Subject: driverless transfer cart for engine blocks

Hello,

We machine four-cylinder aluminium engine blocks, 20 kg each, and still push them from cell to cell by hand. We want a two-deck pallet transfer cart with a driverless tunnel vehicle that runs in beneath it and moves it. Full pallets travel above and empties return below. We need 40 complete units a year.

The upper deck takes two pallets in line, each loaded with up to 50 kg, and the lower deck takes 100 kg. Our stations hand over at 1,020 and 670 mm above the floor, within 2 mm, on two strands 470 mm apart and at up to 12 m/min. A standing cart must be able to hand over at either end. The pallets, 490 x 515 mm, belong to the order. The station builder will add whatever your docking needs.

With two blocks aboard, the unit must stay within 1.25 m width, 1.5 m length and 450 kg. It runs at 0.7 m/s, turns on the spot, and follows the magnetic tape and RFID tags already in our floor. That floor has dips of up to 8 mm, and a parked cart may stand 10 mm off line. Blocks arrive wet: a litre of coolant may drip from a load, and none may reach the floor.

It works eight-hour shifts on 24 V, with top-up charging at the stations. If a vehicle dies under a cart, one fitter must be able to free it with hand tools. ISO 3691-4 applies.

We aim for 30,000 euros a unit. The builder is an ordinary special-machinery firm with machining, sheet metal, welding and assembly. It has outside suppliers for castings, mouldings, extrusions, gears, springs, heat treatment, coatings and circuit boards.

Regards,
Plant logistics

The designer's answer:

**What has to be moved**

The heaviest case is a 450 kg unit with its two 20 kg blocks replaced by 50 kg loads, and 100 kg on the lower deck: 450 + 60 + 100 = 610 kg. I take a rolling resistance of 3% and a start at 0.3 m/s².

- Pull: 610 × 9.81 × 0.03 + 610 × 0.3 = 363 N.
- One deck with 100 kg and two pallets of about 10 kg, sliding at a friction of 0.2: 120 × 9.81 × 0.2 = 235 N.
- Pallet stop: a full pallet arriving at 12 m/min. I design for a blow of 1,500 N.

**Who carries, who pulls, who drives the chains**

| Question | Chosen | Alternative, and why it loses |
|---|---|---|
| How the vehicle holds the cart | Two sprung pins; the cart stays on its own castors | Lifting a loaded cart of about 465 kg takes 4.6 kN. It also puts blocks 1.3 m high on a castor base of 616 x 648 instead of 910 x 946 |
| Number of pins | Two, 580 apart | With one, a cart on four swivel castors swings round it |
| Deck drive | The station turns a friction wheel on the deck | A deck needs only 235 N × 0.2 m/s = 47 W, but that means two gear motors per cart, plus a plug or battery |
| Vehicle drive wheels | On sprung arms | Fixed wheels between four castors can hang free in an 8 mm dip |
| Cart frame | Slotted aluminium profile | A welded frame needs a fixture and machined faces, and its deck heights can't be reset |

The price aim settles the deck drive and the frame: the decks have no wiring, and 40 units a year pay for no moulds or press tools.

**A frame that the vehicle fits under**

The frame is 960 x 990, built of profile with a 50 mm module, with its top at 450 and its underside at 350. The sockets hang to 331 and the vehicle's lid lies at 315, so 16 mm remains. At the sides, the vehicle's screw heads pass 12.25 mm inside the cart's foot plates. A cart 10 mm off line therefore leaves 2.25 mm.

The decks overhang the frame, and a scanner stands under that overhang at each end. The two add nothing to the length.

**Grip on an uneven floor**

Each 150 mm wheel sits on a trailing arm, 190 behind its pivot. A spring 252 from the pivot presses it down; with the drive's own weight the wheel bears 600 N. The arm swings 3.4° each way, which is 11 mm at the wheel.

In an 8 mm dip the wheel loses 8 × (252/190)² × 7.4 = 104 N. Two wheels at 496 N and a friction of 0.4 still give 397 N, against the 363 N needed. Thrust acts 50 below the arm's pivot: forward it adds 48 N to each wheel, but in reverse it takes 48 N off and leaves 358 N. Laden starts in reverse must therefore be held to 0.2 m/s², which needs 302 N.

| Per wheel | Needed | Available |
|---|---|---|
| Torque | 363/2 × 0.075 = 13.6 N m | 34 N m rated: 1.27 N m × 30, less losses |
| Speed | 0.7 m/s, or 535°/s | 3,000 rpm / 30 = 600°/s, 0.79 m/s |
| Brake at the tyre | less than the 543 × 0.4 = 217 N that locks it on a flat floor; braking forward takes 57 N off the wheel | 0.5 × 30/0.075 = 200 N, or about 225 N with gear losses, so it can lock: brake torque or spring preload must change before release |

Both brakes stop 610 kg from 0.7 m/s in about 0.37 m, rolling resistance not counted. The axle runs in two 6005 bearings in the arm, so the reducer doesn't carry the wheel's radial load.

**Pins that find their sockets**

A spring raises each 30 mm pin by 55 mm until it bears on the roof of a blind socket with 260 N. The two together put about 500 N of the cart on the vehicle. The 27 mm nose tapers enough to enter a socket 10 mm aside. The second socket is slotted, so the pin spacing may stray by 3 mm.

A 2 kN side load, taken at 350 mm above the floor, acts 47 mm above the pin's block: 94 N m, or 36 MPa in the pin.

A crank with a 35 mm throw only pushes the pin down. At mid-stroke the spring asks 309 N × 0.035 = 10.8 N m. With friction I expect 14 to 17, against 20 rated. The crank rests at dead centre, so it needs no brake.

**Decks without motors**

Each strand is an 08B-1 chain in a polyethylene strip, over 20-tooth sprockets. A connecting shaft joins the two rear heads, and each end of the deck has one 160 mm friction wheel, so a station at either end drives both chains.

The wheel needs 235 × 40.6/80 = 119 N at its rim. Pressed on with 300 N at a friction of 0.5, it gets 150 N. With a centred load the connecting shaft carries half the torque, 4.8 N m, through couplings rated at 17.

A lever stop at each end catches the pallet by 13.5 mm. The station's cam swings it 45° aside, and either of its two springs holds it shut. Each end of the deck member behind it has two screws 80 mm apart in the rail, so the blow can't turn it.

**Making forty a year**

| Pieces | Material | Process, and what it asks of the shape |
|---|---|---|
| Rails, beams, legs, posts | aluminium 6063-T6 | sawn profile, anodised; square cuts, few drilled holes |
| Chassis plates, 6 mm | mild steel S235 | laser; tabs and slots locate them for welding |
| Covers, skirts, side panels, lid, 2 mm | steel DC01 | laser, brake, powder |
| Trays, head covers | stainless steel 304 | laser, fold |
| Head plates, swing arms, forks, pin blocks | aluminium 6061-T6 | milled from plate |
| Shafts, axles, sprockets, sockets | steel C45 | turned; keyways milled or broached, sprocket teeth cut |
| Coupling pins | 16MnCr5 | turned, case-hardened, ground |
| Wear strips, skids | HDPE | sawn, then milled or drilled |

Bought: castors, wheels, drives, chains, bearings, couplings, docking rollers, battery, scanners, sensors, motor drivers and safety controller. The controller board is our own design, made by a board supplier.

**Power and stopping**

A 25.6 V, 60 Ah battery feeds both motor drivers through a 60 A fuse, an isolator and two contactors in series. The safety controller alone feeds the brakes. A stop cuts them, removes motor torque and opens both contactors. Motor and brake leads hang in free loops, because the drives swing.

**Putting together, and getting a dead vehicle out**

The chassis is welded and coated first. The drives, built on the bench, go in from below on dowels. Castors and coupling come next, then electrics, covers and lid. On the cart, the left posts go up, the lower deck, tray and beams come in from the side, and the right posts close on them. The upper deck goes on last.

To free a dead vehicle, the fitter removes both side panels and winds each pin motor 125 turns with a long 5 mm hexagon key through the side wall. That is half a turn of the crank at 250:1. The cart then rolls off by hand. Latching brake releases free the wheels.

**Against the brief**

| Target | Verdict |
|---|---|
| 40 a year | Met: no moulds, press tools or castings of our own; profiles and strips are sawn from extruded lengths |
| 50 kg a pallet, 100 kg a deck | Designed for; load test to do |
| Pallets, 490 x 515, in the order | Two a unit are drawn to that size; how many more the lower decks and stations need, we have to ask you |
| 1,020 and 670 ±2, strands 470 | Nominally met: 1,019.5 and 669.5; 470. The decks are set in the posts' slots; heights to be measured under load |
| Handover at either end, 12 m/min | Layout meets it; stop and friction drive to be tested |
| 1.25 x 1.5 m | Met: 1,094 with castors swung out; 1,316 over the friction wheels |
| 450 kg with two blocks | Estimated 350; to be weighed |
| 0.7 m/s | Met by calculation |
| Turning on the spot | The two driven wheels, level with the vehicle's middle, allow it; to be tested laden |
| Magnetic tape and RFID tags | Two tape sensors and a tag reader are fitted; to be tested |
| 8 mm dips | The drive wheels keep contact, with 11 mm of travel; climbing out of a dip fully laden is to be tested |
| Cart 10 mm off line | The vehicle passes with 2.25 mm left at the feet for its own steering error; this, and drawing a laden cart into line with the pins, is to be tested |
| One litre of coolant | **Missed**: the upper tray is wider than the pallets and holds over 4 litres; its sides are flush with the rails, so coolant running down their outer faces can drip past it. Before the cart carries wet blocks, each upper rail needs a drip channel on its outside that drains into the tray; its room beside the heads and friction wheels has to be worked out, and the catch is to be tested. The tray also ends 28 short of the friction wheels, so a wet load can drip into the gap to a station; the station builder must add a tray under it |
| Eight hours | About 7.4 on one charge: 1,536 Wh at an estimated mean of 208 W; top-ups cover the rest, about 130 Wh or 8 minutes at 40 A; to be tested |
| Freed with hand tools | The layout allows it; winding a pin down while the cart leans on it is to be tested |
| ISO 3691-4 | **Missed**: nothing that watches the cart's sides in a turn, and no stop button on the sides or the cart; the tail scanner is still to be proven |
| 30,000 euros | Not costed; unpowered decks, slotted profile and bought units serve it. Quotes are needed before release, also for any extrusion dies for the conveyor rail and wear strip |

The unit reverses only to back out of a station: 1.5 m at most, under 0.3 m/s and sounding, in a lane the site keeps clear. That alone doesn't protect someone who steps in, so a second safety scanner watches the tail in reverse. Its field reaches 600 beyond the friction wheels; from 0.3 m/s the brakes need about 70, reaction time not counted. It must be proven before release. The legs and the vehicle's body hide the cart's sides, which swing out in a turn, from a scanner at either end; safety sensors in the vehicle's sides must watch them, and room for these between drive wheels and castors is still to be found. The two stop buttons on the nose are out of reach from behind, so a third sits beside the start button on the tail. Stop buttons must still be added on both sides of the cart; how they reach the safety controller has to be worked out, and adds to the price. The model doesn't yet have the drip channels, the side sensors or the cart's stop buttons. The cart's castors have no swivel lock and can turn into the vehicle's lane, so it must be parked after a straight run. Whether all your parking places allow that is still to be asked; if not, the castors need swivel locks. Away from a station, the decks can't move a pallet.

design.py (build123d, millimetres) builds the pieces and their assembly, and ends with product, the parts list, where each made piece names the folder of its shop programs. Its other words: bodies: what moves as one, the first standing still; joins: how the copies of a body hold; joints: a tree, each at 0 in the pose drawn; flexible: thin and springy; stops: copies that meet at the end of a range; couples: gears, screws, belts and cables; followers: pushed along until they touch; rolls: how it runs on the floor; springs: their two ends; cables: drawn only; order: each copy with the way it comes from, and how far; show: about six seconds of the product at work; along: threaded on before the wire is fixed; prop: only held or worked on; carries: the load of its use; yearly: how many are made in a year; spec: the ratings, loads, sizes and flows of such a product; drives: what moves each axis; tools: tool points with their payload; tolerances: datums, sizes and fits that matter, by piece. Part 1 of 5:

FILE: design.py
"""Two-deck pallet transfer cart on a tunnel AGV. x across, y along the conveyors, z up.
"Front" is the -y end, with the start button and the reflector; it is the vehicle's tail, for the vehicle leads toward +y."""

import math
from collections import defaultdict
from functools import cache

from build123d import *


# Slotted profile and its brackets
GRID, SLOT_W, SLOT_LIP, SLOT_ROOM, SLOT_DEPTH, PROFILE_WALL, PORT_D = 50, 10, 4, 20, 13, 2.5, 8.5
HALF = GRID / 2
BRACKET_T, BRACKET_SEAT, BRACKET_WEB, SPOT_D = 9, 8, 28, 15
POST_BRACKET_H, POST_BRACKET_L, POST_BRACKET_T, POST_FOOT_HOLE, POST_BRACKET_HOLES = 85, 62, 10, 30, (50, 75)
MEMBER_BRACKET_L, MEMBER_BRACKET_HOLES = 120, (HALF, 105)
SLOT_NUT_L, SLOT_NUT_W, SLOT_NUT_T = 22, 15, 7
CLEAR = {3: 3.4, 4: 4.5, 5: 5.5, 6: 6.6, 8: 9, 10: 11}  # ISO 273, medium
PITCH = {3: 0.5, 4: 0.7, 5: 0.8, 6: 1, 8: 1.25, 10: 1.5}
SINK = 2.24  # head of ISO 10642, in diameters

# Base frame
FRAME_W, FRAME_L, FRAME_TOP = 960, 990, 450
FRAME_LOW, FRAME_MID, FRAME_IN = FRAME_TOP - 2 * GRID, FRAME_TOP - GRID, FRAME_W / 2 - GRID
BEAM_Y, TIE_X, CAP_T = 184, 200, 4
CASTOR_D, CASTOR_H, CASTOR_TRAIL, CASTOR_HOLES, CASTOR_Y = 100, 125, 35, (60, 80), 473  # plate to EN 12532
FOOT_W, FOOT_L, FOOT_T, FOOT_Y = 80, 140, 12, 452
LEG_Y, LEG_L = FRAME_L / 2 - GRID, FRAME_LOW - CASTOR_H - FOOT_T
JOINT_T = 5
DOCK_Y, DOCK_L, DOCK_T, DOCK_HOLES, DOCK_FLANGE_T, DOCK_BOLTS, DOCK_ROLLER_D = 292, 204, 10, (152, GRID), 12, (42, 18), 72
GUIDE_L, GUIDE_H, GUIDE_T, GUIDE_SCREWS = 984, 42, 4, (-300, 0, 300)
TAG_BLOCK, TAG_BLOCK_T, TAG_HOLES, TAG, TAG_T, TAG_SCREW, TAG_TAP, TAG_SPOT, TAG_EDGE = 100, 25, (78, GRID), 42, 12, 15, 14, 2.5, 1
HITCH_W, HITCH_T, HITCH_H, HITCH_DROP, HITCH_L, HITCH_SCREW_X = 208, 6, 50, 6, 108, 72
SOCKET_D, SOCKET_BORE, SOCKET_DROP, SOCKET_FLANGE_D, SOCKET_FLANGE_T, SOCKET_PCD, SOCKET_SLOT = 60, 31, 19, 86, 8, 73, 37
SOCKET_ROOF, SOCKET_TOP, SOCKET_CAP_D, SOCKET_LEAD = 20, 26, 48, 2

# Decks; heights are from the underside of the rail
DECK_Z = {"lower": 555, "upper": 905}
STRAND_X, RAIL_H, RAIL_SLOTS, RAIL_ROOM = 235, 100, (25, 50, 75), 19.4
RAIL_IN, RAIL_OUT = STRAND_X - HALF, STRAND_X + HALF
CHAIN_PITCH, CHAIN_LINKS, CHAIN_PLATE, ROLLER_D, TEETH, TOOTH_W = 12.7, 202, 11.8, 8.5, 20, 7.2  # ISO 606 08B-1
TOOTH_SEAT_R, TOOTH_SEAT_ANGLE, TOOTH_FLANK_R, TOOTH_TIP_D, TOOTH_RELIEF = 4.35, 125, 30, 86, (1.6, 6)  # ISO 606
PITCH_R = CHAIN_PITCH / 2 / math.sin(math.pi / TEETH)
SHAFT_Y, SHAFT_V, SHAFT_D = (CHAIN_LINKS - TEETH) * CHAIN_PITCH / 4, 68, 20
CHAIN_TOP = SHAFT_V + PITCH_R + CHAIN_PLATE / 2
RAIL_L = 1046
HEAD_W, HEAD_T, HEAD_LAP_T, HEAD_FRONT, HEAD_BACK, HEAD_TOP, HEAD_STEP = 70, 16, 10, 50, 113, 40, 3
HEAD_RAIL = SHAFT_Y - RAIL_L / 2
HEAD_LAP_X = 3 - HEAD_RAIL
HEAD_SCREW_X, HEAD_SCREW_Z, HEAD_SPOT = -92, tuple(v - SHAFT_V for v in RAIL_SLOTS[1:]), 5
HEAD_SQUARE, HEAD_TAP_X, COVER_T, COVER_SCREW_Z, COVER_TAP, COVER_LIP = 46, -46, 2, 20, 10, 18
BEARING_OD, BEARING_W, BEARING_LIP = 47, 14, 41  # 6204
BEARING_SEAT, BEARING_SLIP = BEARING_OD - 0.02, BEARING_OD + 0.01  # N7, H7
JOURNAL_OVER, JOURNAL_BAND = 0.01, (-0.008, 0.007)  # k5 to m5: tight in the bearings' inner rings, a transition fit in keyed H7 hubs
SHAFT_JOURNAL = SHAFT_D + JOURNAL_OVER
HEAD_SEATS = {-1: (BEARING_SEAT, BEARING_W), 1: (BEARING_SLIP, BEARING_W + 0.5)}  # the left plate locates the shaft; the right one slides on its bearing to suit a rail of 50 +-0.4
HEAD_LEAD = 1
HUB_L, HUB_D, HUB_NOSE_D = HEAD_W - 2 * BEARING_W, 36, 28.4
CLIP_GROOVE_D, CLIP_GROOVE_W, SHAFT_END, KEY_L = 19, 1.3, HEAD_W / 2 + 4, 28  # DIN 471, DIN 6885
KEYS = {14: (5, 5, 3, 2.3), 20: (6, 6, 3.5, 2.8), 25: (8, 7, 4, 3.3)}  # DIN 6885: width, height, depth in shaft and hub
GREEN_D, GREEN_W, GREEN_RIM, GREEN_GAP = 160, 50, 112, 30
GREEN_Y = HEAD_W / 2 + GREEN_GAP + GREEN_W / 2
LINK_HUB_D, LINK_HUB_L, LINK_GAP, LINK_PLAY, LINK_KEY_L = 40, 25, 16, 2, 20  # claw couplings of size 19 on the connecting shaft
STUB_END, STUB_KEY = SHAFT_END + LINK_HUB_L, SHAFT_END + LINK_HUB_L / 2
LINK_L = 2 * (STRAND_X - STUB_END - LINK_GAP)
LINK_KEYS = [s * (LINK_L - LINK_HUB_L) / 2 for s in (-1, 1)]
JACK, JACK_L, JACK_X = 12, 45, -128
STRIP_W, STRIP_GROOVE, STRIP_WALL, STRIP_GUIDE = 37, 18, 10, 31
STRIP_GROWTH, STRIP_FLOOR, RETURN_V, RETURN_T = 6, 2.2, 18.5, 2.5  # the strips are pinned in the middle and grow toward both ends
STRIP_L, RETURN_STRIP_L = 2 * (SHAFT_Y + HEAD_FRONT) - STRIP_GROWTH, RAIL_L - STRIP_GROWTH
STRIP_LEAD, STRIP_LEAD_L, STRIP_LEAD_V = 4, 25, 12  # lead-in for the pallet
STRIP_FOOT, STRIP_NOTCH_W, STRIP_NOTCH_L, STRIP_NOTCH_Y = 8, 19.5, 130, RAIL_L / 2 - 5
STRIP_STEP_Y, STRIP_STEP_V = SHAFT_Y + HEAD_FRONT - COVER_LIP - STRIP_GROWTH / 2, STRIP_WALL + 0.5  # only the guide runs on over the head cover
MEMBER_Y, MEMBER_V = 382, RAIL_SLOTS[2]
TRAY_T, TRAY_L, TRAY_H, TRAY_TOP, TRAY_SCREW_Z = 2, 1260, 29, 804, 789
TRAY_SLOT, TRAY_SLOT_Y = (26, 9), [y - GRID - HALF for y in (-BEAM_Y, BEAM_Y)]
LOW_TRAY_T, LOW_TRAY_L, LOW_TRAY_H, LOW_TRAY_SCREW_Y = 1.5, 900, 38, 260

# Pallet stop, seen from outside the deck's end; the rear stops (1) lie inside the connecting shaft, with their rollers below it
CARRIER_X, CARRIER_L, WASHER_T = -50, {-1: 145, 1: 102}, 1.6
STOP_Y = {sy: MEMBER_Y + HALF + length for sy, length in CARRIER_L.items()}
STOP_PLATE_X, STOP_PLATE_V, STOP_PLATE_T = (-112, -11), (24, 100), 12
CLAMP_X, CLAMP_H, CLAMP_T, CLAMP_RECESS = (-131, -75), 43, 10, 4.5
CLAMP_SLOTS = ((26, -36, 7), (CLEAR[8], -19, 0))  # width, and the ends of its middle line from the screw
PIVOT_X, PIVOT_V, PIVOT_L, LEVER_T, PIVOT_WASHER_T = -62, 57, 31, 15, 3
PIVOT_D, PIVOT_FOOT_D, PIVOT_FOOT_T, LEVER_BORE, LEVER_PLAY = 16, 26, 4, 20, 0.15
LEVER_Z = PIVOT_L - LEVER_T - LEVER_PLAY
FINGER_H, FINGER_W, ARM_L, ARM_V, STOP_SWING, STOP_PIN_R = 73, 18, 55, 8, 45, 20
STOP_ARMS, STOP_ARM_W = {-1: ((ARM_L, ARM_V), (1, 0)), 1: ((0, -ARM_L), (0, -1))}, 26  # where the arm ends, and the way it points
STOP_ROLLER_D, STOP_ROLLER_W, ROLLER_PIN_D, ROLLER_PIN_L, LEVER_TAP = 85, 13.7, 10, 16, 14
STOP_PIN_D, STOP_PIN_PLAY, CLOSE_M8, STOP_TAIL_D, ANCHOR_X = 12, 1, 8.2, 8, -17
HOOK_Z, HOOK_GROOVE_D, STOP_SPRING_D, STOP_SPRING_WIRE = (-8, -22), 6, 12, 1.2
REFLECTOR_D, REFLECTOR_X, REFLECTOR_Y, REFLECTOR_T, PRISM_PITCH = 84, 142, -518, 5, 4

# Pallets and blocks; places are from the middle of the pallet's top
PALLET_W, PALLET_L, PALLET_T, PALLET_Y, SKID_W, SKID_T, SKID_SCREW_Y = 490, 515, 12, 262, 20, 10, 150
SKID_SUNK = 1  # the screw heads stay clear of the chain
STRIKER_W, STRIKER_L, STRIKER_T, STRIKER_HOLES = 40, 50, 8, ((0, -12), (0, 12))
SUPPORTS, SUPPORT_D, SUPPORT_H = ((-122, 160), (-95, -93), (191, -85), (191, 140)), 20, 44
CHECK_PIN, POSTS, POST_D, POST_H = (-44, -133), ((-170, 182), (22, -194)), 36, 62
TAG_PLATE_AT, TAG_PLATE, TAG_PLATE_HOLES = (-180, -150), (76, 90, 4), (56, 70)  # two lie one on the other
FLAG_AT, FLAG_W, FLAG_L, FLAG_H, FLAG_HOLES = (221, -214), 46, 40, 32, ((-12, 24), (6, 24))
CRANK_AT, BLOCK_L, DECK_H, BORE_D, BORE_PITCH, SUMP_Z = (-169, 6, 59), 400, 200, 72, 86, -15

# Vehicle body
BODY_X, BODY_Y, NOSE_X, SIDE_Y, BROW_X, BROW_Y = 400, 414, 364, 330, 250, 394  # its screw heads pass 12 inside the feet of the cart, which is set down after a straight run, so that its castors trail along y
SKIRT_Z, BELT_Z, KNEE_Z, TOP_Z, SKIN, RETURN_L = 35, 160, 199, 315, 2, 30
LEAN = math.atan2(BODY_Y - BROW_Y, TOP_Z - KNEE_Z)
RETURN_Y, COVER_SCREWS, SKIRT_SCREWS, PANEL_Y, PANEL_SCREWS = SIDE_Y - 17, (196, 271), (55, 111), SIDE_Y - 48, (55, 268)
TAIL_DEVICES = {"Pendant socket": (-197, 249, 22.5), "Start button": (-132, 243, 22.5), "Tail stop button": (-70, 250, 22.5), "Sounder": (199, 249, 50.5)}
NOSE_DEVICES = {"Stop button": (-270, 250, 22.5), "Second stop button": (270, 250, 22.5), "Isolator": (-140, 250, 50.5), "Mode switch": (110, 250, 22.5), "Radio": (200, 250, 50.5)}

# Chassis
WALL, BAY_X, BAY_Y, BAY_H, FLANGE_L, TONGUE_X, DRIVE_DECK_Z = 6, 105, 240, 216, 40, 225, 180
FLOOR_Z = SKIRT_Z + WALL
CHASSIS_X, CHASSIS_TOP, BULKHEAD_Y = BODY_X - SKIN - WALL, TOP_Z - SKIN, BAY_Y + WALL
TAB_L, TAB_H, TAB_PLAY = 30, WALL - 0.5, 0.2  # the plates lock together by tabs and slots before they are welded
LONG_TABS_Y, BAY_TABS_Z, DECK_TABS_X, SIDE_TABS_Z, GUSSET_TABS_Z, SHELF_TABS_X, SHELF_TAB_Y = (-150, 150), (80, 150), (160, 340), (75, 245), (80, 245), (285, 365), 282
DOWEL_D, DOWEL_L, DOWEL_IN, DOWEL_X, DOWEL_PLAY = 6, 16, 10, 20, 0.1  # ISO 2338 m6
ARCH_W, LIFT_D, LIFT_AT = 170, 24, (278, 225)
WINDOW_X, WINDOW_Z, WINDOW_R = (125, 377), (205, 285), 12
BRIDGE_Y, BRIDGE_TOP, CABLE_TIE_X, CABLE_TIE_Y = 171, BAY_H + WALL, 60, (181, 230)
LID_SCREWS = [(x, y) for x in (-340, -130, 130, 340) for y in (-215, 215)]
ROLL_D, ROLL_H, ROLL_TRAIL, ROLL_HOLES, ROLL_AT = 75, 100, 28, (72, 56), (308, 324)
BATTERY, STRAP_Y, STRAP_X, STRAP_W = (150, 330, 205), 100, 91, 30
PAD_T, STRAP_SIDE, STRAP_FOOT, STRAP_HOLE = 3, BATTERY[0] / 2 + SKIN + 2, BAY_X - 4, 6
TAPE_Y, TAPE, TAPE_GAP, TAPE_SCREW_X, CARRIER_SCREW_X = 346, (166, 30, 18), 10, 70, 104
READER_AT, READER_W, READER_H, READER_SCREW, READER_GAP, READER_CARRIER_T = (-180, -340), 80, 25, 32, 22, 10
CHARGE_AT, CHARGE_BASE, CHARGE_RAIL, CHARGE_POLE, CHARGE_COLLAR, CHARGE_SCREW, CHARGE_STUD = (170, 325), (110, 120, 8), (30, 80, 4), 30, (84, 34), 50, 29
DIODE_AT, DIODE_SCREWS, DIODE_POLE, DIODE_H = (90, 282), ((-34, 0), (34, 0)), 15, 32
SCANNER_Y, SCAN_Z = 500, 150  # the beam passes ahead of the cart's legs, and over its castors and foot plates
SCANNER_W, SCANNER_H, SCANNER_WINDOW_H, SCANNER_HOLES, SCANNER_PLUG_H, SCANNER_PLUG_REACH = 102, 44, 42, (70, 40), 28, 95
SCANNER_Z = SCAN_Z - SCANNER_WINDOW_H / 2 - SCANNER_H
SCANNER_PLUG_Z = SCANNER_Z + SCANNER_PLUG_H
GUARD_Y, GUARD_W, GUARD_T, GUARD_LIP, GUARD_SCREWS = (372, 428, SCANNER_Y + 61), 170, 5, 40, ((-72, 385), (72, 385))
GUARD_RISE = SCANNER_Z - GUARD_T - FLOOR_Z

# Drive; places are from the axle
WHEEL_D, WHEEL_W, WHEEL_X, RATIO, AXLE_D, AXLE_STUB_D = 150, 50, 355, 30, 25, 20
AXLE_Z, AXLE_JOURNAL = WHEEL_D / 2, AXLE_D + JOURNAL_OVER
ARM_X, ARM_W, ARM_H, ARM_NECK, ARM_TAIL, SWING_L, HEEL, HEEL_GAP = 299, 48, 76, 50, 85, 190, 33.5, 1.5
SWING, SWING_DROP = 3.4, 25  # both arms trail from low pivots, so that pulling and braking load both wheels alike, and change their load little
AXLE_BEARING_W, AXLE_BEARING_GAP, ARM_LIP, REDUCER_HOLES, REDUCER_W = 12, 14.8, 4, (56, 56), 90  # 6005
FORK_W, FORK_GAP, FORK_BASE, FORK_NOSE, FORK_ROOT, FORK_HOLES, FORK_TAP, HEEL_STEP = 82, 51.4, 15, 22, 11, (64, 26), 17, 10
SWING_PIN_D, SWING_BUSH_D, SWING_BUSH_L, SWING_BUSH_RIM = 16, 20, 16, 1.5
SPRING_Y, SPRING_D, SPRING_WIRE, SPRING_POCKET, SPRING_POCKET_D, SEAT_T = 62, 34, 4, 25, 38, 3
SPRING_L = DRIVE_DECK_Z - SEAT_T - (AXLE_Z + ARM_H / 2 - SPRING_POCKET)
MOTOR_X, MOTOR_Y, MOTOR_L, BRAKE_L, ENCODER_L = ARM_X - ARM_W / 2 - REDUCER_W / 2, 55, 90, 32, 20

# Coupling
PIN_Y, PIN_D, PIN_STROKE, PIN_BUSH_D, PIN_BUSH_L = 290, 30, 55, 36, 25
PIN_SPARE = 15  # the pin bears on the roof of its socket; one that meets no socket rises so much further, and its foot leaves the upper switch
BLOCK_Z, BLOCK_H, BLOCK_W, BLOCK_HOLES, BLOCK_TAP, PIN_TAP = 228, 75, 56, (32, 44), 18, 18
PIN_Z = BLOCK_Z - PIN_SPARE
PIN_L, PIN_FOOT_T, PIN_FOOT_X, PIN_FOOT_Y = TOP_Z + PIN_STROKE - PIN_Z, 10, 40, 70
CAM_THROW, CAM_HUB_D, CAM_TIP_D, CAM_W, CAM_X, CAM_BORE, CAM_KEY_L = (PIN_STROKE + PIN_SPARE) / 2, 34, 22, 20, 42, 14, 16
CAM_ROLLER_D, CAM_ROLLER_W, CAM_STUD_PLAIN = 19, 11, 12  # KR 19
CAM_Y, CAM_Z = BULKHEAD_Y + CAM_THROW + CAM_TIP_D / 2 + 3, BLOCK_Z + CAM_ROLLER_D / 2 - CAM_THROW
GUSSET_X, GEARMOTOR_D, GEARMOTOR_L, GEARMOTOR_PILOT, GEARMOTOR_PCD, SWITCH_Y, SWITCH_THREAD, SWITCH_L = 68, 62, 170, 32, 52, 352, 44, 54
GEARMOTOR_RATIO, ARMATURE_D, ARMATURE_Z, WINDING_SHAFT_D, WINDING_KEY, WINDING_HOLE = 250, 36, (-145, -95), 10, 5, 12
SWITCH_Z = (PIN_Z - PIN_FOOT_T / 2, PIN_Z - PIN_FOOT_T / 2 - PIN_STROKE)  # seated and down
PIN_SPRING_D, PIN_SPRING_WIRE, ROD_D, ROD_L, SPRING_PLATE, SPRING_PLATE_SCREW_X = 42, 4, 32, 98, (90, 50, 5), 35
PIN_SPRING_L, PIN_SPRING_FREE, PIN_SPRING_COILS = PIN_Z - PIN_FOOT_T - SKIRT_Z, 278, 20
DRAW_SCREW_L = 110  # they are 10 into the floor plate before the spring begins to press

# Electrical plates; the plate, its lead hole and its driver are those of the right-hand deck, and mirrored on the left
PLATE_X, PLATE_Y, PLATE_T, PLATE_SCREWS = (125, 388), (-160, 195), 5, [(x, y) for x in (137, 379) for y in (-148, 183)]
PLATE_Z = DRIVE_DECK_Z + WALL + PLATE_T
LEAD_HOLE, LEAD_HOLE_SIZE = (190, -198), (130, 60)
DRIVER_AT, DRIVER_SCREWS = (205, -70), ((-40, -62), (40, 62))
CONTACTOR_AT, CONTACTOR_SCREWS = ((330, 70), (330, -50)), ((0, -34), (0, 34))
FUSE_AT, FUSE_SCREWS = (190, 120), ((0, -48), (0, 48))
SAFETY_AT, SAFETY_SCREWS = (-340, 90), ((0, -62), (0, 62))
BOARD_AT, BOARD, BOARD_HOLES, SPACER_H = (-205, 120), (110, 130, 1.6), (100, 120), 8
PLUGS = {"radio": (-34, 57), "rear pin motor": (-17, 57), "rear tape": (0, 57), "rear pin down": (17, 57), "rear pin up": (34, 57),
         "pendant": (-34, -57), "start": (-15, -57), "tag reader": (1, -57), "front tape": (17, -57), "drivers": (33, -57),
         "supply": (47, 36), "sounder": (47, 18), "front pin motor": (47, 0), "front pin down": (47, -18), "front pin up": (47, -36), "safety": (-47, 0)}

X, Y, Z = Vector(1, 0, 0), Vector(0, 1, 0), Vector(0, 0, 1)
SIDES = (-1, 1)
CUT = Mode.SUBTRACT


# ---------------------------------------------------------------- features

def at(origin, z=Z, x=None):
    return Location(Plane(Vector(origin), x_dir=x, z_dir=z))


def square(size, centre=(0, 0)):
    """The four corners of a hole pattern."""
    return [(centre[0] + i * size[0] / 2, centre[1] + j * size[1] / 2) for i in SIDES for j in SIDES]


def around(place, pattern):
    return [(place[0] + x, place[1] + y) for x, y in pattern]


def handed(s, points):
    """A pattern on the right (1), or its mirror image on the left (-1)."""
    return [(s * x, y) for x, y in points]


def circle(diameter, count, start=0):
    return [(diameter / 2 * math.cos(a), diameter / 2 * math.sin(a)) for a in (math.radians(start + 360 * k / count) for k in range(count))]


def slab(xs, ys, zs, mode=Mode.ADD):
    with Locations((sum(xs) / 2, sum(ys) / 2, sum(zs) / 2)):
        Box(abs(xs[1] - xs[0]), abs(ys[1] - ys[0]), abs(zs[1] - zs[0]), mode=mode)


def rods(d, starts, way, length, mode=Mode.ADD):
    with Locations(*[at(start, way) for start in starts]):
        Cylinder(d / 2, length, align=(Align.CENTER, Align.CENTER, Align.MIN), mode=mode)


def drill(d, mouths, way, depth):
    rods(d, mouths, way, depth, CUT)


def tap(d, mouths, way, depth):
    """Blind thread, with the tap drill running on by three pitches."""
    drill(d, mouths, way, depth)
    drill(round(d - PITCH[d] + 0.01, 1), mouths, way, depth + 3 * PITCH[d])


def dowel_holes(mouths, way):
    """Reamed H7, with the drill running on."""
    drill(DOWEL_D, mouths, way, DOWEL_IN)
    drill(DOWEL_D - 0.2, mouths, way, DOWEL_IN + 0.6)
    with Locations(*[at(Vector(mouth) + way * (DOWEL_IN + 0.6), way) for mouth in mouths]):
        Cone(DOWEL_D / 2 - 0.1, 0, 1.7, align=(Align.CENTER, Align.CENTER, Align.MIN), mode=CUT)


def sink(d, mouths, way, depth, sunk=0):
    """Clearance hole, countersunk for ISO 10642; sunk is how far the head lies under the face."""
    drill(CLEAR[d], mouths, way, depth)
    with Locations(*[at(mouth, way) for mouth in mouths]):
        Cone(SINK * d / 2 + sunk, CLEAR[d] / 2, (SINK * d - CLEAR[d]) / 2 + sunk, align=(Align.CENTER, Align.CENTER, Align.MIN), mode=CUT)


def seat(d, mouth, depth, edge=0.5):
    """Through bore along z, with a lead-in at both ends."""
    drill(d, [mouth], Z, depth)
    with Locations(at(mouth), at(Vector(mouth) + Z * depth, -Z)):
        Cone(d / 2 + edge, d / 2, edge, align=(Align.CENTER, Align.CENTER, Align.MIN), mode=CUT)


def on(points, z):
    return [(x, y, z) for x, y in points]


def outline(points, radius=0, plane=Plane.XY):
    with BuildSketch(plane) as sketch:
        with BuildLine():
            Polyline(*points, close=True)
        make_face()
        if radius:
            fillet(sketch.vertices(), radius)
    return sketch.sketch


def plate(xs, ys, radius=0, plane=Plane.XY):
    return outline([(xs[0], ys[0]), (xs[1], ys[0]), (xs[1], ys[1]), (xs[0], ys[1])], radius, plane)


def span(size, centre=0):
    return (centre - size / 2, centre + size / 2)


def hexagon(flats, plane=Plane.XY):
    with BuildSketch(plane) as sketch:
        RegularPolygon(flats / 2, 6, major_radius=False)
    return sketch.sketch


def oblong(length, width, plane, turn=0):
    with BuildSketch(plane) as sketch:
        SlotOverall(length, width, rotation=turn)
    return sketch.sketch


def turn(*points, mode=Mode.ADD):
    """Revolves a half section of (radius, z) points about z."""
    revolve(outline(points, plane=Plane.XZ), Axis.Z, mode=mode)


def bush(outer, bore, z0, z1, edge=0.5):
    """Half section of a chamfered ring."""
    r, b = outer / 2, bore / 2
    return (b + edge, z0), (r - edge, z0), (r, z0 + edge), (r, z1 - edge), (r - edge, z1), (b + edge, z1), (b, z1 - edge), (b, z0 + edge)


def shaft_keyway(d, z, length):
    width, _, depth, _ = KEYS[d]
    extrude(oblong(length, width, Plane((d / 2 - depth, 0, z), x_dir=Z, z_dir=X)), depth + 1, mode=CUT)


def hub_keyway(d, zs):
    slab((0, d / 2 + KEYS[d][3]), span(KEYS[d][0]), zs, CUT)


def clipped(corners, point, inward):
    """What is left of a convex panel on the inward side of a line."""
    kept = []
    for a, b in zip(corners, corners[1:] + corners[:1]):
        da, db = (a - point).dot(inward), (b - point).dot(inward)
        if da >= -1e-7:
            kept.append(a)
        if da * db < -1e-9:
            kept.append(a + (b - a) * (da / (da - db)))
    return kept


def fold(t, r, *panels, relief=None):
    """Bent sheet from the convex panels of its outer face, the first anticlockwise seen from outside.
    A panel hangs by a bend on the first earlier one that shares an edge with it; other shared edges are seams."""
    panels = [[Vector(p) for p in panel] for panel in panels]
    sides = lambda panel: list(zip(panel, panel[1:] + panel[:1]))
    normal = lambda panel: (panel[1] - panel[0]).cross(panel[2] - panel[1]).normalized()
    joints = []
    for k, panel in enumerate(panels):
        shared = [(j, a, b) for j in range(k) for a, b in sides(panels[j]) if a in panel and b in panel]
        if shared and shared[0][1:] in sides(panel):
            panel.reverse()
        joints += [(j, k, a, b, n == 0) for n, (j, a, b) in enumerate(shared)]
    normals, flats, bends = [normal(p) for p in panels], list(panels), []
    for j, k, a, b, bent in joints:
        edge, angle = (b - a).normalized(), normals[j].get_angle(normals[k])
        convex = normals[k].dot(edge.cross(normals[j])) > 0
        back = (r * bent + t * convex) * math.tan(math.radians(angle / 2)) + 0.2 * (not bent)
        ins = normals[j].cross(edge), edge.cross(normals[k])
        for n, inward in zip((j, k), ins):
            flats[n] = clipped(flats[n], a + inward * back, inward)
        if bent:
            bends.append((j, k, edge, angle, convex, a + ins[0] * back, a + ins[1] * back))
    for n, panel in enumerate(panels):
        for before, corner, after in zip(panel[-1:] + panel, panel, panel[1:] + panel[:1]):
            if relief and sum(corner in other for other in panels) > 2:
                u, v = (before - corner).normalized(), (after - corner).normalized()
                flats[n] = clipped(flats[n], corner + u * relief(corner), (u + v).normalized())
    solids = [Solid.extrude(Face(Wire.make_polygon(flat)), -n * t) for flat, n in zip(flats, normals)]
    for j, k, edge, angle, convex, start, end in bends:
        reach = [[(p - o).dot(edge) for p in flats[n] if (p - o).cross(edge).length < 1e-5] for n, o in ((j, start), (k, end))]
        a, b = start + edge * max(map(min, reach)), start + edge * min(map(max, reach))
        n = normals[j]
        axis = Axis(a - n * (r + t) if convex else a + n * r, n.cross(normals[k]))
        solids.append(Solid.revolve(Face(Wire.make_polygon([a, b, b - n * t, a - n * t])), angle, axis))
    add(solids[0].fuse(*solids[1:], tol=1e-5).clean())


def folded_strip(t, r, path, width):
    """Bent sheet of one width along x; path is its outer face in (y, z), with the metal on the right."""
    fold(t, r, *[[(-width / 2, *a), (width / 2, *a), (width / 2, *b), (-width / 2, *b)] for a, b in zip(path, path[1:])])


# ---------------------------------------------------------------- standard parts

def socket_head(d, top):
    extrude(hexagon({3: 2.5, 4: 3, 5: 4, 6: 5, 8: 6, 10: 8}[d] * (1 if top >= d else 0.8), Plane.XY.offset(top)), -0.45 * d, mode=CUT)


def shank(d, length):
    return (0, -length), (d / 2 - 0.6, -length), (d / 2, 0.6 - length)


def make_cap_screw(d, length):
    r = {3: 5.5, 4: 7, 5: 8.5, 6: 10, 8: 13, 10: 16}[d] / 2
    with BuildPart() as part:
        turn(*shank(d, length), (d / 2, 0), (r, 0), (r, 0.9 * d), (r - 0.1 * d, d), (0, d))
        socket_head(d, d)
    return part.part


def make_button_screw(d, length):
    r, h = {4: 7.6, 5: 9.5, 6: 10.5, 8: 14}[d] / 2, 0.55 * d
    with BuildPart() as part:
        turn(*shank(d, length), (d / 2, 0), (r, 0), (r, 0.15 * h), (0.85 * r, 0.55 * h), (0.45 * r, h), (0, h))
        socket_head(d, h)
    return part.part


def make_countersunk_screw(d, length):
    with BuildPart() as part:
        turn(*shank(d, length), (d / 2, (1 - SINK) * d / 2), (SINK * d / 2, 0), (0, 0))
        socket_head(d, 0)
    return part.part


def make_set_screw(d, length):
    with BuildPart() as part:
        turn(*shank(d, length), (d / 2, 0), (0, 0))
        extrude(hexagon(d / 2), -0.6 * d, mode=CUT)
    return part.part


def make_hex_bolt(d, length):
    with BuildPart() as part:
        turn(*shank(d, length), (d / 2, 0), (0, 0))
        extrude(hexagon({5: 8, 6: 10, 8: 13}[d]), {5: 3.5, 6: 4, 8: 5.3}[d])
    return part.part


def make_shoulder_screw():
    """ISO 7379, shoulder 10, thread M8; the shoulder's end is z = 0."""
    r, length = ROLLER_PIN_D / 2 - 0.025, ROLLER_PIN_L
    with BuildPart() as part:
        turn(*shank(8, 12), (4, 0), (r, 0), (r, length), (8, length), (8, length + 6.4), (7.4, length + 7), (0, length + 7))
        socket_head(6, length + 7)
    return part.part


def make_nut(d, flats, height):
    with BuildPart() as part:
        extrude(hexagon(flats), height)
        drill(d, [(0, 0, 0)], Z, height)
    return part.part


def make_dowel():
    r = DOWEL_D / 2
    with BuildPart() as part:
        turn((0, 0), (r - 0.6, 0), (r, 0.6), (r, DOWEL_L - 0.6), (r - 0.6, DOWEL_L), (0, DOWEL_L))
    return part.part


def make_ring(bore, outer, height):
    with BuildPart() as part:
        rods(outer, [(0, 0, 0)], Z, height)
        drill(bore, [(0, 0, 0)], Z, height)
    return part.part


def raceway(r, width):
    return (r, width / 2 + 3), (r - 1.5, width / 2), (r, width / 2 - 3)


def make_bearing_outer(inner, width):
    """Outer ring of 47 with its two seals; the balls are one ridge on it."""
    r, seal, b = BEARING_OD / 2, BEARING_LIP / 2 - 0.5, inner / 2 + 0.1
    with BuildPart() as part:
        turn((b, 0.5), (seal, 0.5), (seal, 0), (r, 0), (r, width), (seal, width), (seal, width - 0.5), (b, width - 0.5), *raceway(b, width))
    return part.part


def make_bearing_inner(bore, outer, width):
    with BuildPart() as part:
        turn((bore / 2, 0), (bore / 2, width), (outer / 2, width), *raceway(outer / 2, width), (outer / 2, 0))
    return part.part


def make_slot_nut(d):
    """Rolls in behind the lips of a slot that runs along x, and its sprung ball keeps it where it is set; z = 0 is the profile's face."""
    w, back = SLOT_NUT_W / 2, -SLOT_LIP - SLOT_NUT_T
    with BuildPart() as part:
        extrude(outline([(-w, -SLOT_LIP), (-w, -SLOT_LIP - 2), (2.5 - w, back), (w - 2.5, back), (w, -SLOT_LIP - 2), (w, -SLOT_LIP)], 0, Plane.YZ), SLOT_NUT_L / 2, both=True)
        rods(3, [(SLOT_NUT_L / 2 - 3.5, 0, back)], -Z, SLOT_DEPTH + back)  # the ball
        drill(d, [(0, 0, 0)], -Z, SLOT_DEPTH)
    return part.part


def make_circlip():
    """DIN 471, 20 x 1.2."""
    with BuildPart() as part:
        rods(24, [(-0.8, 0, 0)], Z, 1.2)
        rods(4.4, [(11.6, 3.3 * s, 0) for s in SIDES], Z, 1.2)
        drill(CLIP_GROOVE_D, [(0, 0, 0)], Z, 1.2)
        slab((0, 15), span(2.6), (0, 1.2), CUT)
    return part.part


def make_e_clip():
    """DIN 6799, 12."""
    with BuildPart() as part:
        rods(23, [(0, 0, 0)], Z, 1.3)
        drill(12, [(0, 0, 0)], Z, 1.3)
        slab((0, 12), span(10.4), (0, 1.3), CUT)
    return part.part


def make_key(d, length):
    """DIN 6885 A, as it lies in a shaft along z."""
    width, height, depth, _ = KEYS[d]
    with BuildPart() as part:
        extrude(oblong(length, width, Plane((d / 2 - depth, 0, 0), x_dir=Z, z_dir=X)), height)
    return part.part


# ---------------------------------------------------------------- profiles and brackets

def t_slot(face, out):
    """Section of a 10 mm slot whose mouth lies at face and opens toward out."""
    half = [(SLOT_W / 2, 1), (SLOT_W / 2, -SLOT_LIP), (SLOT_ROOM / 2, -SLOT_LIP), (SLOT_ROOM / 2, -10.5), (6.5, -SLOT_DEPTH)]
    return outline([(face[0] + v * out[0] - u * out[1], face[1] + v * out[1] + u * out[0]) for u, v in half + [(-u, v) for u, v in half[::-1]]])


def cells(size):
    return [HALF - size / 2 + GRID * k for k in range(size // GRID)]


@cache
def profile_section(w, h, rail=False):
    with BuildSketch() as sketch:
        RectangleRounded(w, h, 2)
        for s in SIDES:
            for y in [v - h / 2 for v in RAIL_SLOTS] if rail else cells(h):
                add(t_slot((s * w / 2, y), (s, 0)), mode=CUT)
            for x in cells(w):
                add(t_slot((x, s * h / 2), (0, s)), mode=CUT)
        with Locations(*square((w - 15, h - 15))):
            Rectangle(10, 10, mode=CUT)
        if rail:
            Rectangle(RAIL_ROOM, h - 2 * RETURN_V, mode=CUT)  # the chain returns in here
        else:
            with Locations(*[(x, y) for x in cells(w) for y in cells(h)]):
                Circle(PORT_D / 2, mode=CUT)
            for long, across, angle in ((h, w, 0), (w, h, 90)):
                if long > GRID:
                    Rectangle(across - 2 * PROFILE_WALL, HALF, rotation=angle, mode=CUT)
                    Rectangle(across - 2 * (SLOT_DEPTH + PROFILE_WALL), 35, rotation=angle, mode=CUT)
    return sketch.sketch


def profile(w, h, length, rail=False):
    with BuildPart() as part:
        extrude(profile_section(w, h, rail), length)
    return part.part


def make_side_rail():
    return profile(GRID, 2 * GRID, FRAME_L)


def make_end_rail():
    return profile(GRID, 2 * GRID, 2 * FRAME_IN)


def make_cross_beam():
    return profile(2 * GRID, 2 * GRID, 2 * FRAME_IN)


def make_tie_bar():
    return profile(GRID, GRID, 2 * (BEAM_Y - GRID))


def make_post():
    return profile(GRID, 2 * GRID, DECK_Z["upper"] - FRAME_TOP)


def make_post_beam():
    return profile(GRID, 2 * GRID, 2 * RAIL_OUT)


def make_conveyor_rail():
    with BuildPart() as part:
        extrude(profile_section(GRID, RAIL_H, rail=True), RAIL_L)
        drill(5, [(0, -RAIL_H / 2, RAIL_L / 2)], Y, RAIL_H)  # for the screws that pin the strips
    return part.part


MEMBER_BOLT, MEMBER_SPOT_D = Vector(HALF, 0, RAIL_IN + CARRIER_X), 17  # draws the stop carrier against the member


def make_deck_member():
    with BuildPart() as part:
        extrude(profile_section(GRID, GRID), 2 * RAIL_IN)
        drill(CLEAR[10], [MEMBER_BOLT], -X, GRID)
        drill(MEMBER_SPOT_D, [MEMBER_BOLT], -X, SLOT_DEPTH)
    return part.part


PORT_TAP = 22


def make_leg():
    with BuildPart() as part:
        extrude(profile_section(GRID, 2 * GRID), LEG_L)
        drill(10, [(0, y, 0) for y in cells(2 * GRID)], Z, PORT_TAP)
    return part.part


def stop_carrier(length):
    with BuildPart() as part:
        extrude(profile_section(GRID, GRID), length)
        drill(10, [(0, 0, 0), (0, 0, length - PORT_TAP)], Z, PORT_TAP)
    return part.part


def make_stop_carrier():
    return stop_carrier(CARRIER_L[-1])


def make_rear_stop_carrier():
    return stop_carrier(CARRIER_L[1])


def make_end_cap():
    with BuildPart() as part:
        extrude(plate(span(GRID), span(2 * GRID), 2), CAP_T)
        r = PORT_D / 2 + 0.02
        rods(2 * r, [(0, -HALF, 0)], -Z, 12)
        extrude(outline([(r, HALF), (0, HALF + 3), (-r, HALF), (0, HALF - 3)]), 12, dir=-Z)  # one round peg and one diamond; their crush ribs are left off
    return part.part


def angle_section():
    with BuildSketch() as sketch:
        add(outline([(0, 0), (GRID, 0), (GRID, BRACKET_T), (BRACKET_WEB, BRACKET_T), (BRACKET_T, BRACKET_WEB), (BRACKET_T, GRID), (0, GRID)]))
        with Locations((11, 11)):
            Circle(3.5, mode=CUT)
    return sketch.sketch


def post_bracket_section():
    t = POST_BRACKET_T
    with BuildSketch() as sketch:
        add(outline([(0, 0), (POST_BRACKET_L, 0), (POST_BRACKET_L, t), (42, t), (t, 42), (t, POST_BRACKET_H), (0, POST_BRACKET_H)]))
        for centre, d in (((15, 15), 7), ((6, 6), 3.5)):
            with Locations(centre):
                Circle(d / 2, mode=CUT)
        for centre, size in (((5, 27), (3, 10)), ((5, 62.5), (3, 8)), ((47, 5), (10, 3))):
            with Locations(centre):
                Rectangle(*size, mode=CUT)
    return sketch.sketch


def angle_bracket(width):
    with BuildPart() as part:
        extrude(angle_section(), width / 2, both=True)
        for along, out in ((X, Y), (Y, X)):
            seats = [along * HALF + out * BRACKET_SEAT + Z * z for z in cells(width)]
            drill(SPOT_D, seats, out, BRACKET_WEB)
            drill(CLEAR[8], seats, -out, BRACKET_SEAT)
    return part.part


def make_angle_bracket():
    return angle_bracket(GRID)


def make_double_bracket():
    return angle_bracket(2 * GRID)


def make_member_bracket():
    """Two screws far apart on the rail keep the deck member from turning under the blow of a pallet."""
    t = BRACKET_SEAT
    with BuildPart() as part:
        extrude(outline([(0, 0), (MEMBER_BRACKET_L, 0), (MEMBER_BRACKET_L, t), (t, t), (t, GRID), (0, GRID)]), HALF, both=True)
        drill(CLEAR[8], [(x, 0, 0) for x in MEMBER_BRACKET_HOLES], Y, t)
        drill(CLEAR[8], [(0, HALF, 0)], X, t)
    return part.part


def make_post_bracket():
    with BuildPart() as part:
        extrude(post_bracket_section(), HALF, both=True)
        drill(SPOT_D, [(POST_FOOT_HOLE, POST_BRACKET_T, 0)], Y, GRID)
        drill(CLEAR[8], [(POST_FOOT_HOLE, 0, 0)], Y, POST_BRACKET_T)
        drill(CLEAR[8], [(0, y, 0) for y in POST_BRACKET_HOLES], X, POST_BRACKET_T)
    return part.part


# ---------------------------------------------------------------- fittings of the base frame

JOINT_HOLES = [(x, y) for x in cells(2 * GRID) for y in cells(4 * GRID)]


def make_joint_plate():
    with BuildPart() as part:
        extrude(plate(span(2 * GRID - 2), span(4 * GRID - 4), 8), JOINT_T)
        drill(CLEAR[8], on(JOINT_HOLES, 0), Z, JOINT_T)
    return part.part


def make_foot_plate():
    """The leg stands on the origin; +y points out of the frame."""
    with BuildPart() as part:
        extrude(plate(span(FOOT_W), span(FOOT_L, FOOT_Y - LEG_Y), 8), -FOOT_T)
        drill(8, on(square(CASTOR_HOLES, (0, CASTOR_Y - LEG_Y)), 0), -Z, FOOT_T)
        sink(10, [(0, y, -FOOT_T) for y in cells(2 * GRID)], Z, FOOT_T)
    return part.part


def castor_plate(height, holes, screw, race):
    """Top plate and kingpin; the balls of the swivel race are left off."""
    with BuildPart() as part:
        extrude(plate(span(holes[0] + 20), span(holes[1] + 20), 8, Plane.XY.offset(height)), -3)
        turn((0, height - 3), (race / 2, height - 3), (race / 2, height - 8), (race / 2 - 3, height - 11), (8, height - 11), (8, height - 18), (12, height - 18), (12, height - 20), (0, height - 20))
        drill(CLEAR[screw], on(square(holes), height), -Z, 3)
    return part.part


def castor_fork(d, height, trail, width, race):
    """Pressed swivel fork, which wraps round its race, with its axle; the wheel trails toward -y."""
    top, r, axle, nose, low = height - 11.1, race / 2, (0, -trail, d / 2), -trail - 13, d / 2 - 13
    with BuildPart() as part:
        for less, z, mode in ((0, top, Mode.ADD), (6, top - 6.8, CUT)):
            rods(race - less, [(0, 0, z)], -Z, z - low, mode)
            slab(span(width - less), (nose, 0), (low, z), mode)
        with BuildSketch(Plane.YZ):
            with BuildLine():
                Polyline((r + 1, top - 12), (r + 1, top), (-r, top), (nose, top - 3), (nose, low + 5), (nose + 5, low), (-trail, low))
                RadiusArc((-trail, low), (r + 1, top - 12), -d)
            make_face()
        extrude(amount=race, both=True, mode=Mode.INTERSECT)
        slab(span(12), (nose, nose + 4), (top - 8, top), CUT)
        drill(16.2, [(0, 0, top)], -Z, 6.8)
        rods(10, [Vector(axle) - X * width / 2], X, width)
        for s in SIDES:
            extrude(hexagon(15, Plane(Vector(axle) + X * s * width / 2, z_dir=X * s)), 4.5)
    return part.part


def castor_wheel(d, width):
    with BuildPart() as part:
        Cylinder(d / 2, width)
        fillet(part.edges().filter_by(GeomType.CIRCLE), 7)
        for s in SIDES:
            drill(0.62 * d, [(0, 0, s * width / 2)], -Z * s, 4)
        Cylinder(0.24 * d, width + 1)  # hub caps
        Cylinder(13, width + 5.6)
        Hole(5.05)
    return part.part


def make_castor_plate():
    return castor_plate(CASTOR_H, CASTOR_HOLES, 8, 70)


def make_castor_fork():
    width, front, g = 46, -CASTOR_TRAIL - CASTOR_D / 2 - 6, 26
    hoop = lambda less: outline([(s * (x - less), y) for s, x, y in ((1, g, -22), (1, g, front + 14), (1, 15, front + less), (-1, 15, front + less), (-1, g, front + 14), (-1, g, -22))], 0, Plane.XY.offset(20))
    with BuildPart() as part:
        extrude(hoop(0), 19)  # foot guard
        extrude(hoop(3), 19, mode=CUT)
        slab(span(8), (front, front + 3), (36, 39), CUT)
        for s in SIDES:
            slab((s * (width / 2 - 1), s * g), span(30, -CASTOR_TRAIL), (20, 60))
        add(castor_fork(CASTOR_D, CASTOR_H, CASTOR_TRAIL, width, 70))
    return part.part


def make_castor_wheel():
    return castor_wheel(CASTOR_D, 34)


def make_roller_plate():
    with BuildPart() as part:
        extrude(plate(span(DOCK_L), span(2 * GRID), 2), DOCK_T)
        drill(CLEAR[8], on(square(DOCK_HOLES), 0), Z, DOCK_T)
        for d, s in ((8, 1), (6, -1)):
            drill(d, [(i * DOCK_BOLTS[0], s * DOCK_BOLTS[1], 0) for i in SIDES], Z, DOCK_T)
    return part.part


def make_docking_flange():
    """Flange and stud of a combined roller, with the thrust roller in the stud's face."""
    with BuildPart() as part:
        slab(span(110), span(60), (0, DOCK_FLANGE_T))
        turn((0, 0), (25, 0), (25, 14.9), (20, 14.9), (20, 35.1), (24, 35.1), (24, 37), (0, 37))
        slab(span(18), span(30), (34, 37), CUT)
        rods(16, [(0, -12, 31)], Y, 24)
        turn((22, 36.4), (23, 36.4), (23, 37), (22, 37), mode=CUT)  # seam of the cover
        drill(5, [(0, s * 18.5, 37) for s in SIDES], -Z, 1.5)  # its two screws
        drill(CLEAR[8], [(i * DOCK_BOLTS[0], DOCK_BOLTS[1], 0) for i in SIDES], Z, DOCK_FLANGE_T)
        drill(CLEAR[6], [(i * DOCK_BOLTS[0], -DOCK_BOLTS[1], 0) for i in SIDES], Z, DOCK_FLANGE_T)
        drill(11, [(i * DOCK_BOLTS[0], -DOCK_BOLTS[1], DOCK_FLANGE_T) for i in SIDES], -Z, 5)
    return part.part


def make_docking_roller():
    r = DOCK_ROLLER_D / 2
    with BuildPart() as part:
        turn((20.05, 15), (r - 1, 15), (r, 16), (r, 30), (r - 2, 37), (24.5, 37), (24.5, 35), (20.05, 35))
        fillet(part.edges().group_by(Axis.Z)[-1].sort_by(SortBy.LENGTH)[-1], 4)
    return part.part


def make_guide_angle():
    """Along x; the upright leg's outer face is y = 0."""
    with BuildPart() as part:
        folded_strip(GUIDE_T, GUIDE_T, [(GRID - 1, 0), (0, 0), (0, GUIDE_H)], GUIDE_L)
        fillet(part.edges().filter_by(Axis.Y).group_by(Axis.Z)[-1], 8)
        drill(CLEAR[8], [(x, HALF, 0) for x in GUIDE_SCREWS], Z, GUIDE_T)
    return part.part


TAG_SCREWS = [(-TAG_SCREW, TAG_SCREW), (TAG_SCREW, -TAG_SCREW)]


def make_tag_block():
    with BuildPart() as part:
        extrude(plate(span(TAG_BLOCK), span(TAG_BLOCK), 8), TAG_BLOCK_T)
        chamfer(part.edges().group_by(Axis.Z)[-1], TAG_EDGE)
        drill(CLEAR[8], on(square(TAG_HOLES), 0), Z, TAG_BLOCK_T)
        drill(17, on(square(TAG_HOLES), TAG_BLOCK_T), -Z, TAG_SPOT)
        tap(4, on(TAG_SCREWS, TAG_BLOCK_T), -Z, TAG_TAP)
    return part.part


def make_coded_tag():
    with BuildPart() as part:
        extrude(plate(span(TAG), span(TAG), 4), TAG_T)
        fillet(part.edges().group_by(Axis.Z)[-1], TAG_EDGE)
        drill(CLEAR[4], on(TAG_SCREWS, 0), Z, TAG_T)
        drill(8, on(TAG_SCREWS, TAG_T), -Z, 4)
    return part.part

SOCKET_REACH = PIN_Y - BEAM_Y - GRID


def make_coupling_angle():
    """The back is y = 0 and the socket lies toward +y."""
    with BuildPart() as part:
        folded_strip(HITCH_T, HITCH_T, [(HITCH_L, 0), (0, 0), (0, HITCH_H + HITCH_DROP)], HITCH_W)
        drill(CLEAR[8], [(s * HITCH_SCREW_X, 0, HALF + HITCH_DROP) for s in SIDES], Y, HITCH_T)
        drill(SOCKET_D + 0.6, [(0, SOCKET_REACH, 0)], Z, HITCH_T)
        drill(6, [(x, y + SOCKET_REACH, 0) for x, y in circle(SOCKET_PCD, 3, 90)], Z, HITCH_T)
    return part.part


def socket_blank():
    """Its flange's underside is z = 0."""
    r, flange, cap_r = SOCKET_D / 2, SOCKET_FLANGE_D / 2, SOCKET_CAP_D / 2
    with BuildPart() as part:
        turn((0, -SOCKET_DROP), (r - 0.5, -SOCKET_DROP), (r, 0.5 - SOCKET_DROP), (r, 0), (flange, 0), (flange, SOCKET_FLANGE_T), (cap_r, SOCKET_FLANGE_T), (cap_r, SOCKET_TOP - 1), (cap_r - 1, SOCKET_TOP), (0, SOCKET_TOP))
    return part.part


def socket_mouth(length):
    with BuildSketch(Plane.XY.offset(-SOCKET_DROP)) as sketch:
        SlotOverall(length, SOCKET_BORE, rotation=90) if length > SOCKET_BORE else Circle(SOCKET_BORE / 2)
    return sketch.sketch


def socket(length):
    """The sprung pin bears on the roof of the bore, and so puts some of the cart's weight on the vehicle."""
    with BuildPart() as part:
        add(socket_blank())
        extrude(socket_mouth(length), SOCKET_DROP + SOCKET_ROOF, mode=CUT)
        chamfer(part.faces().sort_by(Axis.Z)[0].inner_wires()[0].edges(), SOCKET_LEAD)
        drill(CLEAR[6], on(circle(SOCKET_PCD, 3, 90), 0), Z, SOCKET_FLANGE_T)
    return part.part


def make_coupling_socket():
    return socket(SOCKET_BORE)


def make_slotted_socket():
    """The second pin only holds the heading, so the spacing of the two may stray by 3."""
    return socket(SOCKET_SLOT)


# ---------------------------------------------------------------- conveyor strands

GUIDE_X = PALLET_W / 2 + 1 - STRAND_X


def wear_strip_section():
    """x points to the outside of the deck; y = 0 is the top of the rail."""
    w, g, neck, foot, guide = STRIP_W / 2, STRIP_GROOVE / 2, SLOT_W / 2 - 0.2, SLOT_ROOM / 2 - 1, GUIDE_X
    return outline([(-foot, -STRIP_FOOT), (foot, -STRIP_FOOT), (foot, -SLOT_LIP - 0.2), (neck, -SLOT_LIP - 0.2), (neck, 0), (w, 0), (w, STRIP_GUIDE), (guide + 2, STRIP_GUIDE), (guide, STRIP_GUIDE - 2), (guide, STRIP_WALL),
                    (g, STRIP_WALL), (g, STRIP_FLOOR), (-g, STRIP_FLOOR), (-g, STRIP_WALL), (-w, STRIP_WALL), (-w, 0), (-neck, 0), (-neck, -SLOT_LIP - 0.2), (-foot, -SLOT_LIP - 0.2)])


def make_wear_strip():
    with BuildPart() as part:
        extrude(wear_strip_section(), STRIP_L / 2, both=True)
        for s in SIDES:  # room for the sprockets
            extrude(oblong(STRIP_NOTCH_L, STRIP_NOTCH_W, Plane((0, -STRIP_FOOT, s * (STRIP_NOTCH_Y + STRIP_NOTCH_L / 2)), x_dir=Z, z_dir=Y)), STRIP_FOOT + STRIP_FLOOR + 1, mode=CUT)
            end = s * STRIP_L / 2
            slab(span(STRIP_W), (-STRIP_FOOT, STRIP_STEP_V), (s * STRIP_STEP_Y, end), CUT)
            extrude(outline([(GUIDE_X, end), (GUIDE_X + STRIP_LEAD, end), (GUIDE_X, end - s * STRIP_LEAD_L)], 0, Plane.XZ.offset(-STRIP_LEAD_V)), STRIP_GUIDE, dir=Y, mode=CUT)
        drill(CLEAR[5], [(0, STRIP_FLOOR, 0)], -Y, STRIP_FLOOR + STRIP_FOOT)
    return part.part


def make_return_strip():
    with BuildPart() as part:
        Box(RAIL_ROOM - 0.8, RETURN_T, RETURN_STRIP_L)
        drill(CLEAR[5], [(0, -RETURN_T / 2, 0)], Y, RETURN_T)
    return part.part


def make_chain():
    """In the xy plane, along x; riveted endless, 17 over the pins. The pin ends are left off and the inner plates are one band."""
    straight = (CHAIN_LINKS - TEETH) // 2
    half = [Vector(k * CHAIN_PITCH - SHAFT_Y, PITCH_R) for k in range(straight)]
    half += [Vector(SHAFT_Y + PITCH_R * math.sin(a), PITCH_R * math.cos(a)) for a in (2 * math.pi * k / TEETH for k in range(TEETH // 2))]
    pins = half + [-p for p in half]
    with BuildPart() as part:
        with BuildSketch(Plane.XY.offset(3.9), Plane.XY.offset(-5.5)):
            SlotCenterToCenter(2 * SHAFT_Y, 2 * PITCH_R + CHAIN_PLATE)
            SlotCenterToCenter(2 * SHAFT_Y, 2 * PITCH_R - CHAIN_PLATE, mode=CUT)
        extrude(amount=1.6)
        link = Solid.extrude(oblong(CHAIN_PITCH + 10.2, 10.2, Plane.XY).face(), Z * 1.6)
        add([link.moved(at((a + b) / 2 + Z * z, Z, b - a)) for a, b in zip(pins[::2], pins[1::2]) for z in (5.5, -7.1)])
        rods(ROLLER_D, [p - Z * 3.9 for p in pins], Z, 7.8)
    return part.part


def tooth_gap():
    """The roller's seat and both flanks, on +x; the flanks run on past the tips."""
    roller, out = Vector(PITCH_R, 0), (-X).rotate(Axis.Z, -TOOTH_SEAT_ANGLE / 2)
    root, centre = roller + out * TOOTH_SEAT_R, roller + out * (TOOTH_SEAT_R + TOOTH_FLANK_R)
    top = centre + (root - centre).rotate(Axis.Z, 14)
    with BuildSketch() as sketch:
        with BuildLine():
            RadiusArc(top, root, TOOTH_FLANK_R)
            ThreePointArc(root, roller - X * TOOTH_SEAT_R, (root.X, -root.Y))
            RadiusArc((root.X, -root.Y), (top.X, -top.Y), TOOTH_FLANK_R)
            Line((top.X, -top.Y), top)
        make_face()
    return sketch.sketch


def sprocket_blank():
    """The sides of the teeth are relieved, to find the chain."""
    h, b, tip, side = HUB_L / 2, SHAFT_D / 2, TOOTH_TIP_D / 2, TOOTH_W / 2
    end = [(tip, side - TOOTH_RELIEF[0]), (tip - TOOTH_RELIEF[1], side), (HUB_D / 2, side), (HUB_D / 2, h - 2), (HUB_NOSE_D / 2, h - 2), (HUB_NOSE_D / 2, h), (b + 0.5, h), (b, h - 0.5)]
    with BuildPart() as part:
        turn(*end, *[(r, -z) for r, z in end[::-1]])
    return part.part


def make_sprocket():
    with BuildPart() as part:
        add(sprocket_blank())
        gap = tooth_gap()
        with BuildSketch():
            with PolarLocations(0, TEETH):
                add(gap)
        extrude(amount=TOOTH_W, both=True, mode=CUT)
        hub_keyway(SHAFT_D, span(HUB_L))
    return part.part


def clip_end(s, end=SHAFT_END):
    r, g, face = SHAFT_JOURNAL / 2, CLIP_GROOVE_D / 2, HEAD_W / 2
    return [(r_, s * z) for r_, z in ((r, face), (g, face), (g, face + CLIP_GROOVE_W), (r, face + CLIP_GROOVE_W), (r, end - 1), (r - 1, end), (2, end), (0, end - 2))][::s]


def make_idler_shaft():
    with BuildPart() as part:
        turn(*clip_end(-1), *clip_end(1))
        shaft_keyway(SHAFT_D, 0, KEY_L)
    return part.part


WHEEL_SHAFT_END = GREEN_Y + GREEN_W / 2 + 0.3  # the washer seats on the shaft, so the bolt puts no load on the circlip


def wheel_shaft(inner_end):
    with BuildPart() as part:
        turn(*clip_end(-1, inner_end), (SHAFT_JOURNAL / 2, WHEEL_SHAFT_END - 1), (SHAFT_JOURNAL / 2 - 1, WHEEL_SHAFT_END), (0, WHEEL_SHAFT_END))
        for z in (0, GREEN_Y):
            shaft_keyway(SHAFT_D, z, KEY_L)
        tap(8, [(0, 0, WHEEL_SHAFT_END)], -Z, 20)
    return part.part


def make_wheel_shaft():
    return wheel_shaft(SHAFT_END)


def make_rear_wheel_shaft():
    """Its inner end runs on into a coupling of the connecting shaft."""
    with BuildPart() as part:
        add(wheel_shaft(STUB_END))
        shaft_keyway(SHAFT_D, -STUB_KEY, LINK_KEY_L)
    return part.part


def make_rear_stub_shaft():
    """In the right rear head, at the other end of the connecting shaft."""
    with BuildPart() as part:
        turn(*clip_end(-1), *clip_end(1, STUB_END))
        shaft_keyway(SHAFT_D, 0, KEY_L)
        shaft_keyway(SHAFT_D, STUB_KEY, LINK_KEY_L)
    return part.part


def make_connecting_shaft():
    """Joins the rear heads of a deck, so that either green wheel drives both chains."""
    r, end = SHAFT_D / 2, LINK_L / 2
    with BuildPart() as part:
        turn((0, -end), (r - 1, -end), (r, 1 - end), (r, end - 1), (r - 1, end), (0, end))
        for z in LINK_KEYS:
            shaft_keyway(SHAFT_D, z, LINK_KEY_L)
    return part.part


def claws(count, start):
    """Sectors of 30 degrees between the bore and the rim of a shaft coupling."""
    with BuildSketch() as sketch:
        for a, b in zip(circle(2, count, start), circle(2, count, start + 30)):
            add(outline([Vector(p) * r for p, r in ((a, 1), (a, LINK_HUB_D), (b, LINK_HUB_D), (b, 1))]))
        Circle(LINK_HUB_D / 2, mode=Mode.INTERSECT)
        Circle(SHAFT_D / 2 + 1, mode=CUT)
    return sketch.sketch


def make_shaft_coupling_hub():
    """The root of its claws is z = 0."""
    with BuildPart() as part:
        add(Pos(Z * -LINK_HUB_L) * make_ring(SHAFT_D, LINK_HUB_D, LINK_HUB_L))
        chamfer(part.edges().group_by(Axis.Z)[0], 0.5)
        extrude(claws(3, 15), LINK_GAP - LINK_PLAY, dir=Z)
        hub_keyway(SHAFT_D, (-LINK_HUB_L, 0))
        drill(5, [(LINK_HUB_D / 2, 0, -LINK_HUB_L / 2)], -X, LINK_HUB_D / 2)
    return part.part


def make_shaft_coupling_spider():
    half = LINK_GAP / 2 - LINK_PLAY
    with BuildPart() as part:
        extrude(claws(6, -15), half, both=True)
        Cylinder(SHAFT_D / 2 + 1, 2 * half)
        Hole(SHAFT_D / 2 - 2)
    return part.part


def make_wheel_spacer():
    with BuildPart() as part:
        turn(*bush(28, SHAFT_D + 0.5, 0, GREEN_GAP))
    return part.part


def make_green_tyre():
    with BuildPart() as part:
        Cylinder(GREEN_D / 2, GREEN_W)
        fillet(part.edges().filter_by(GeomType.CIRCLE), 9)
        Hole(GREEN_RIM / 2)
    return part.part
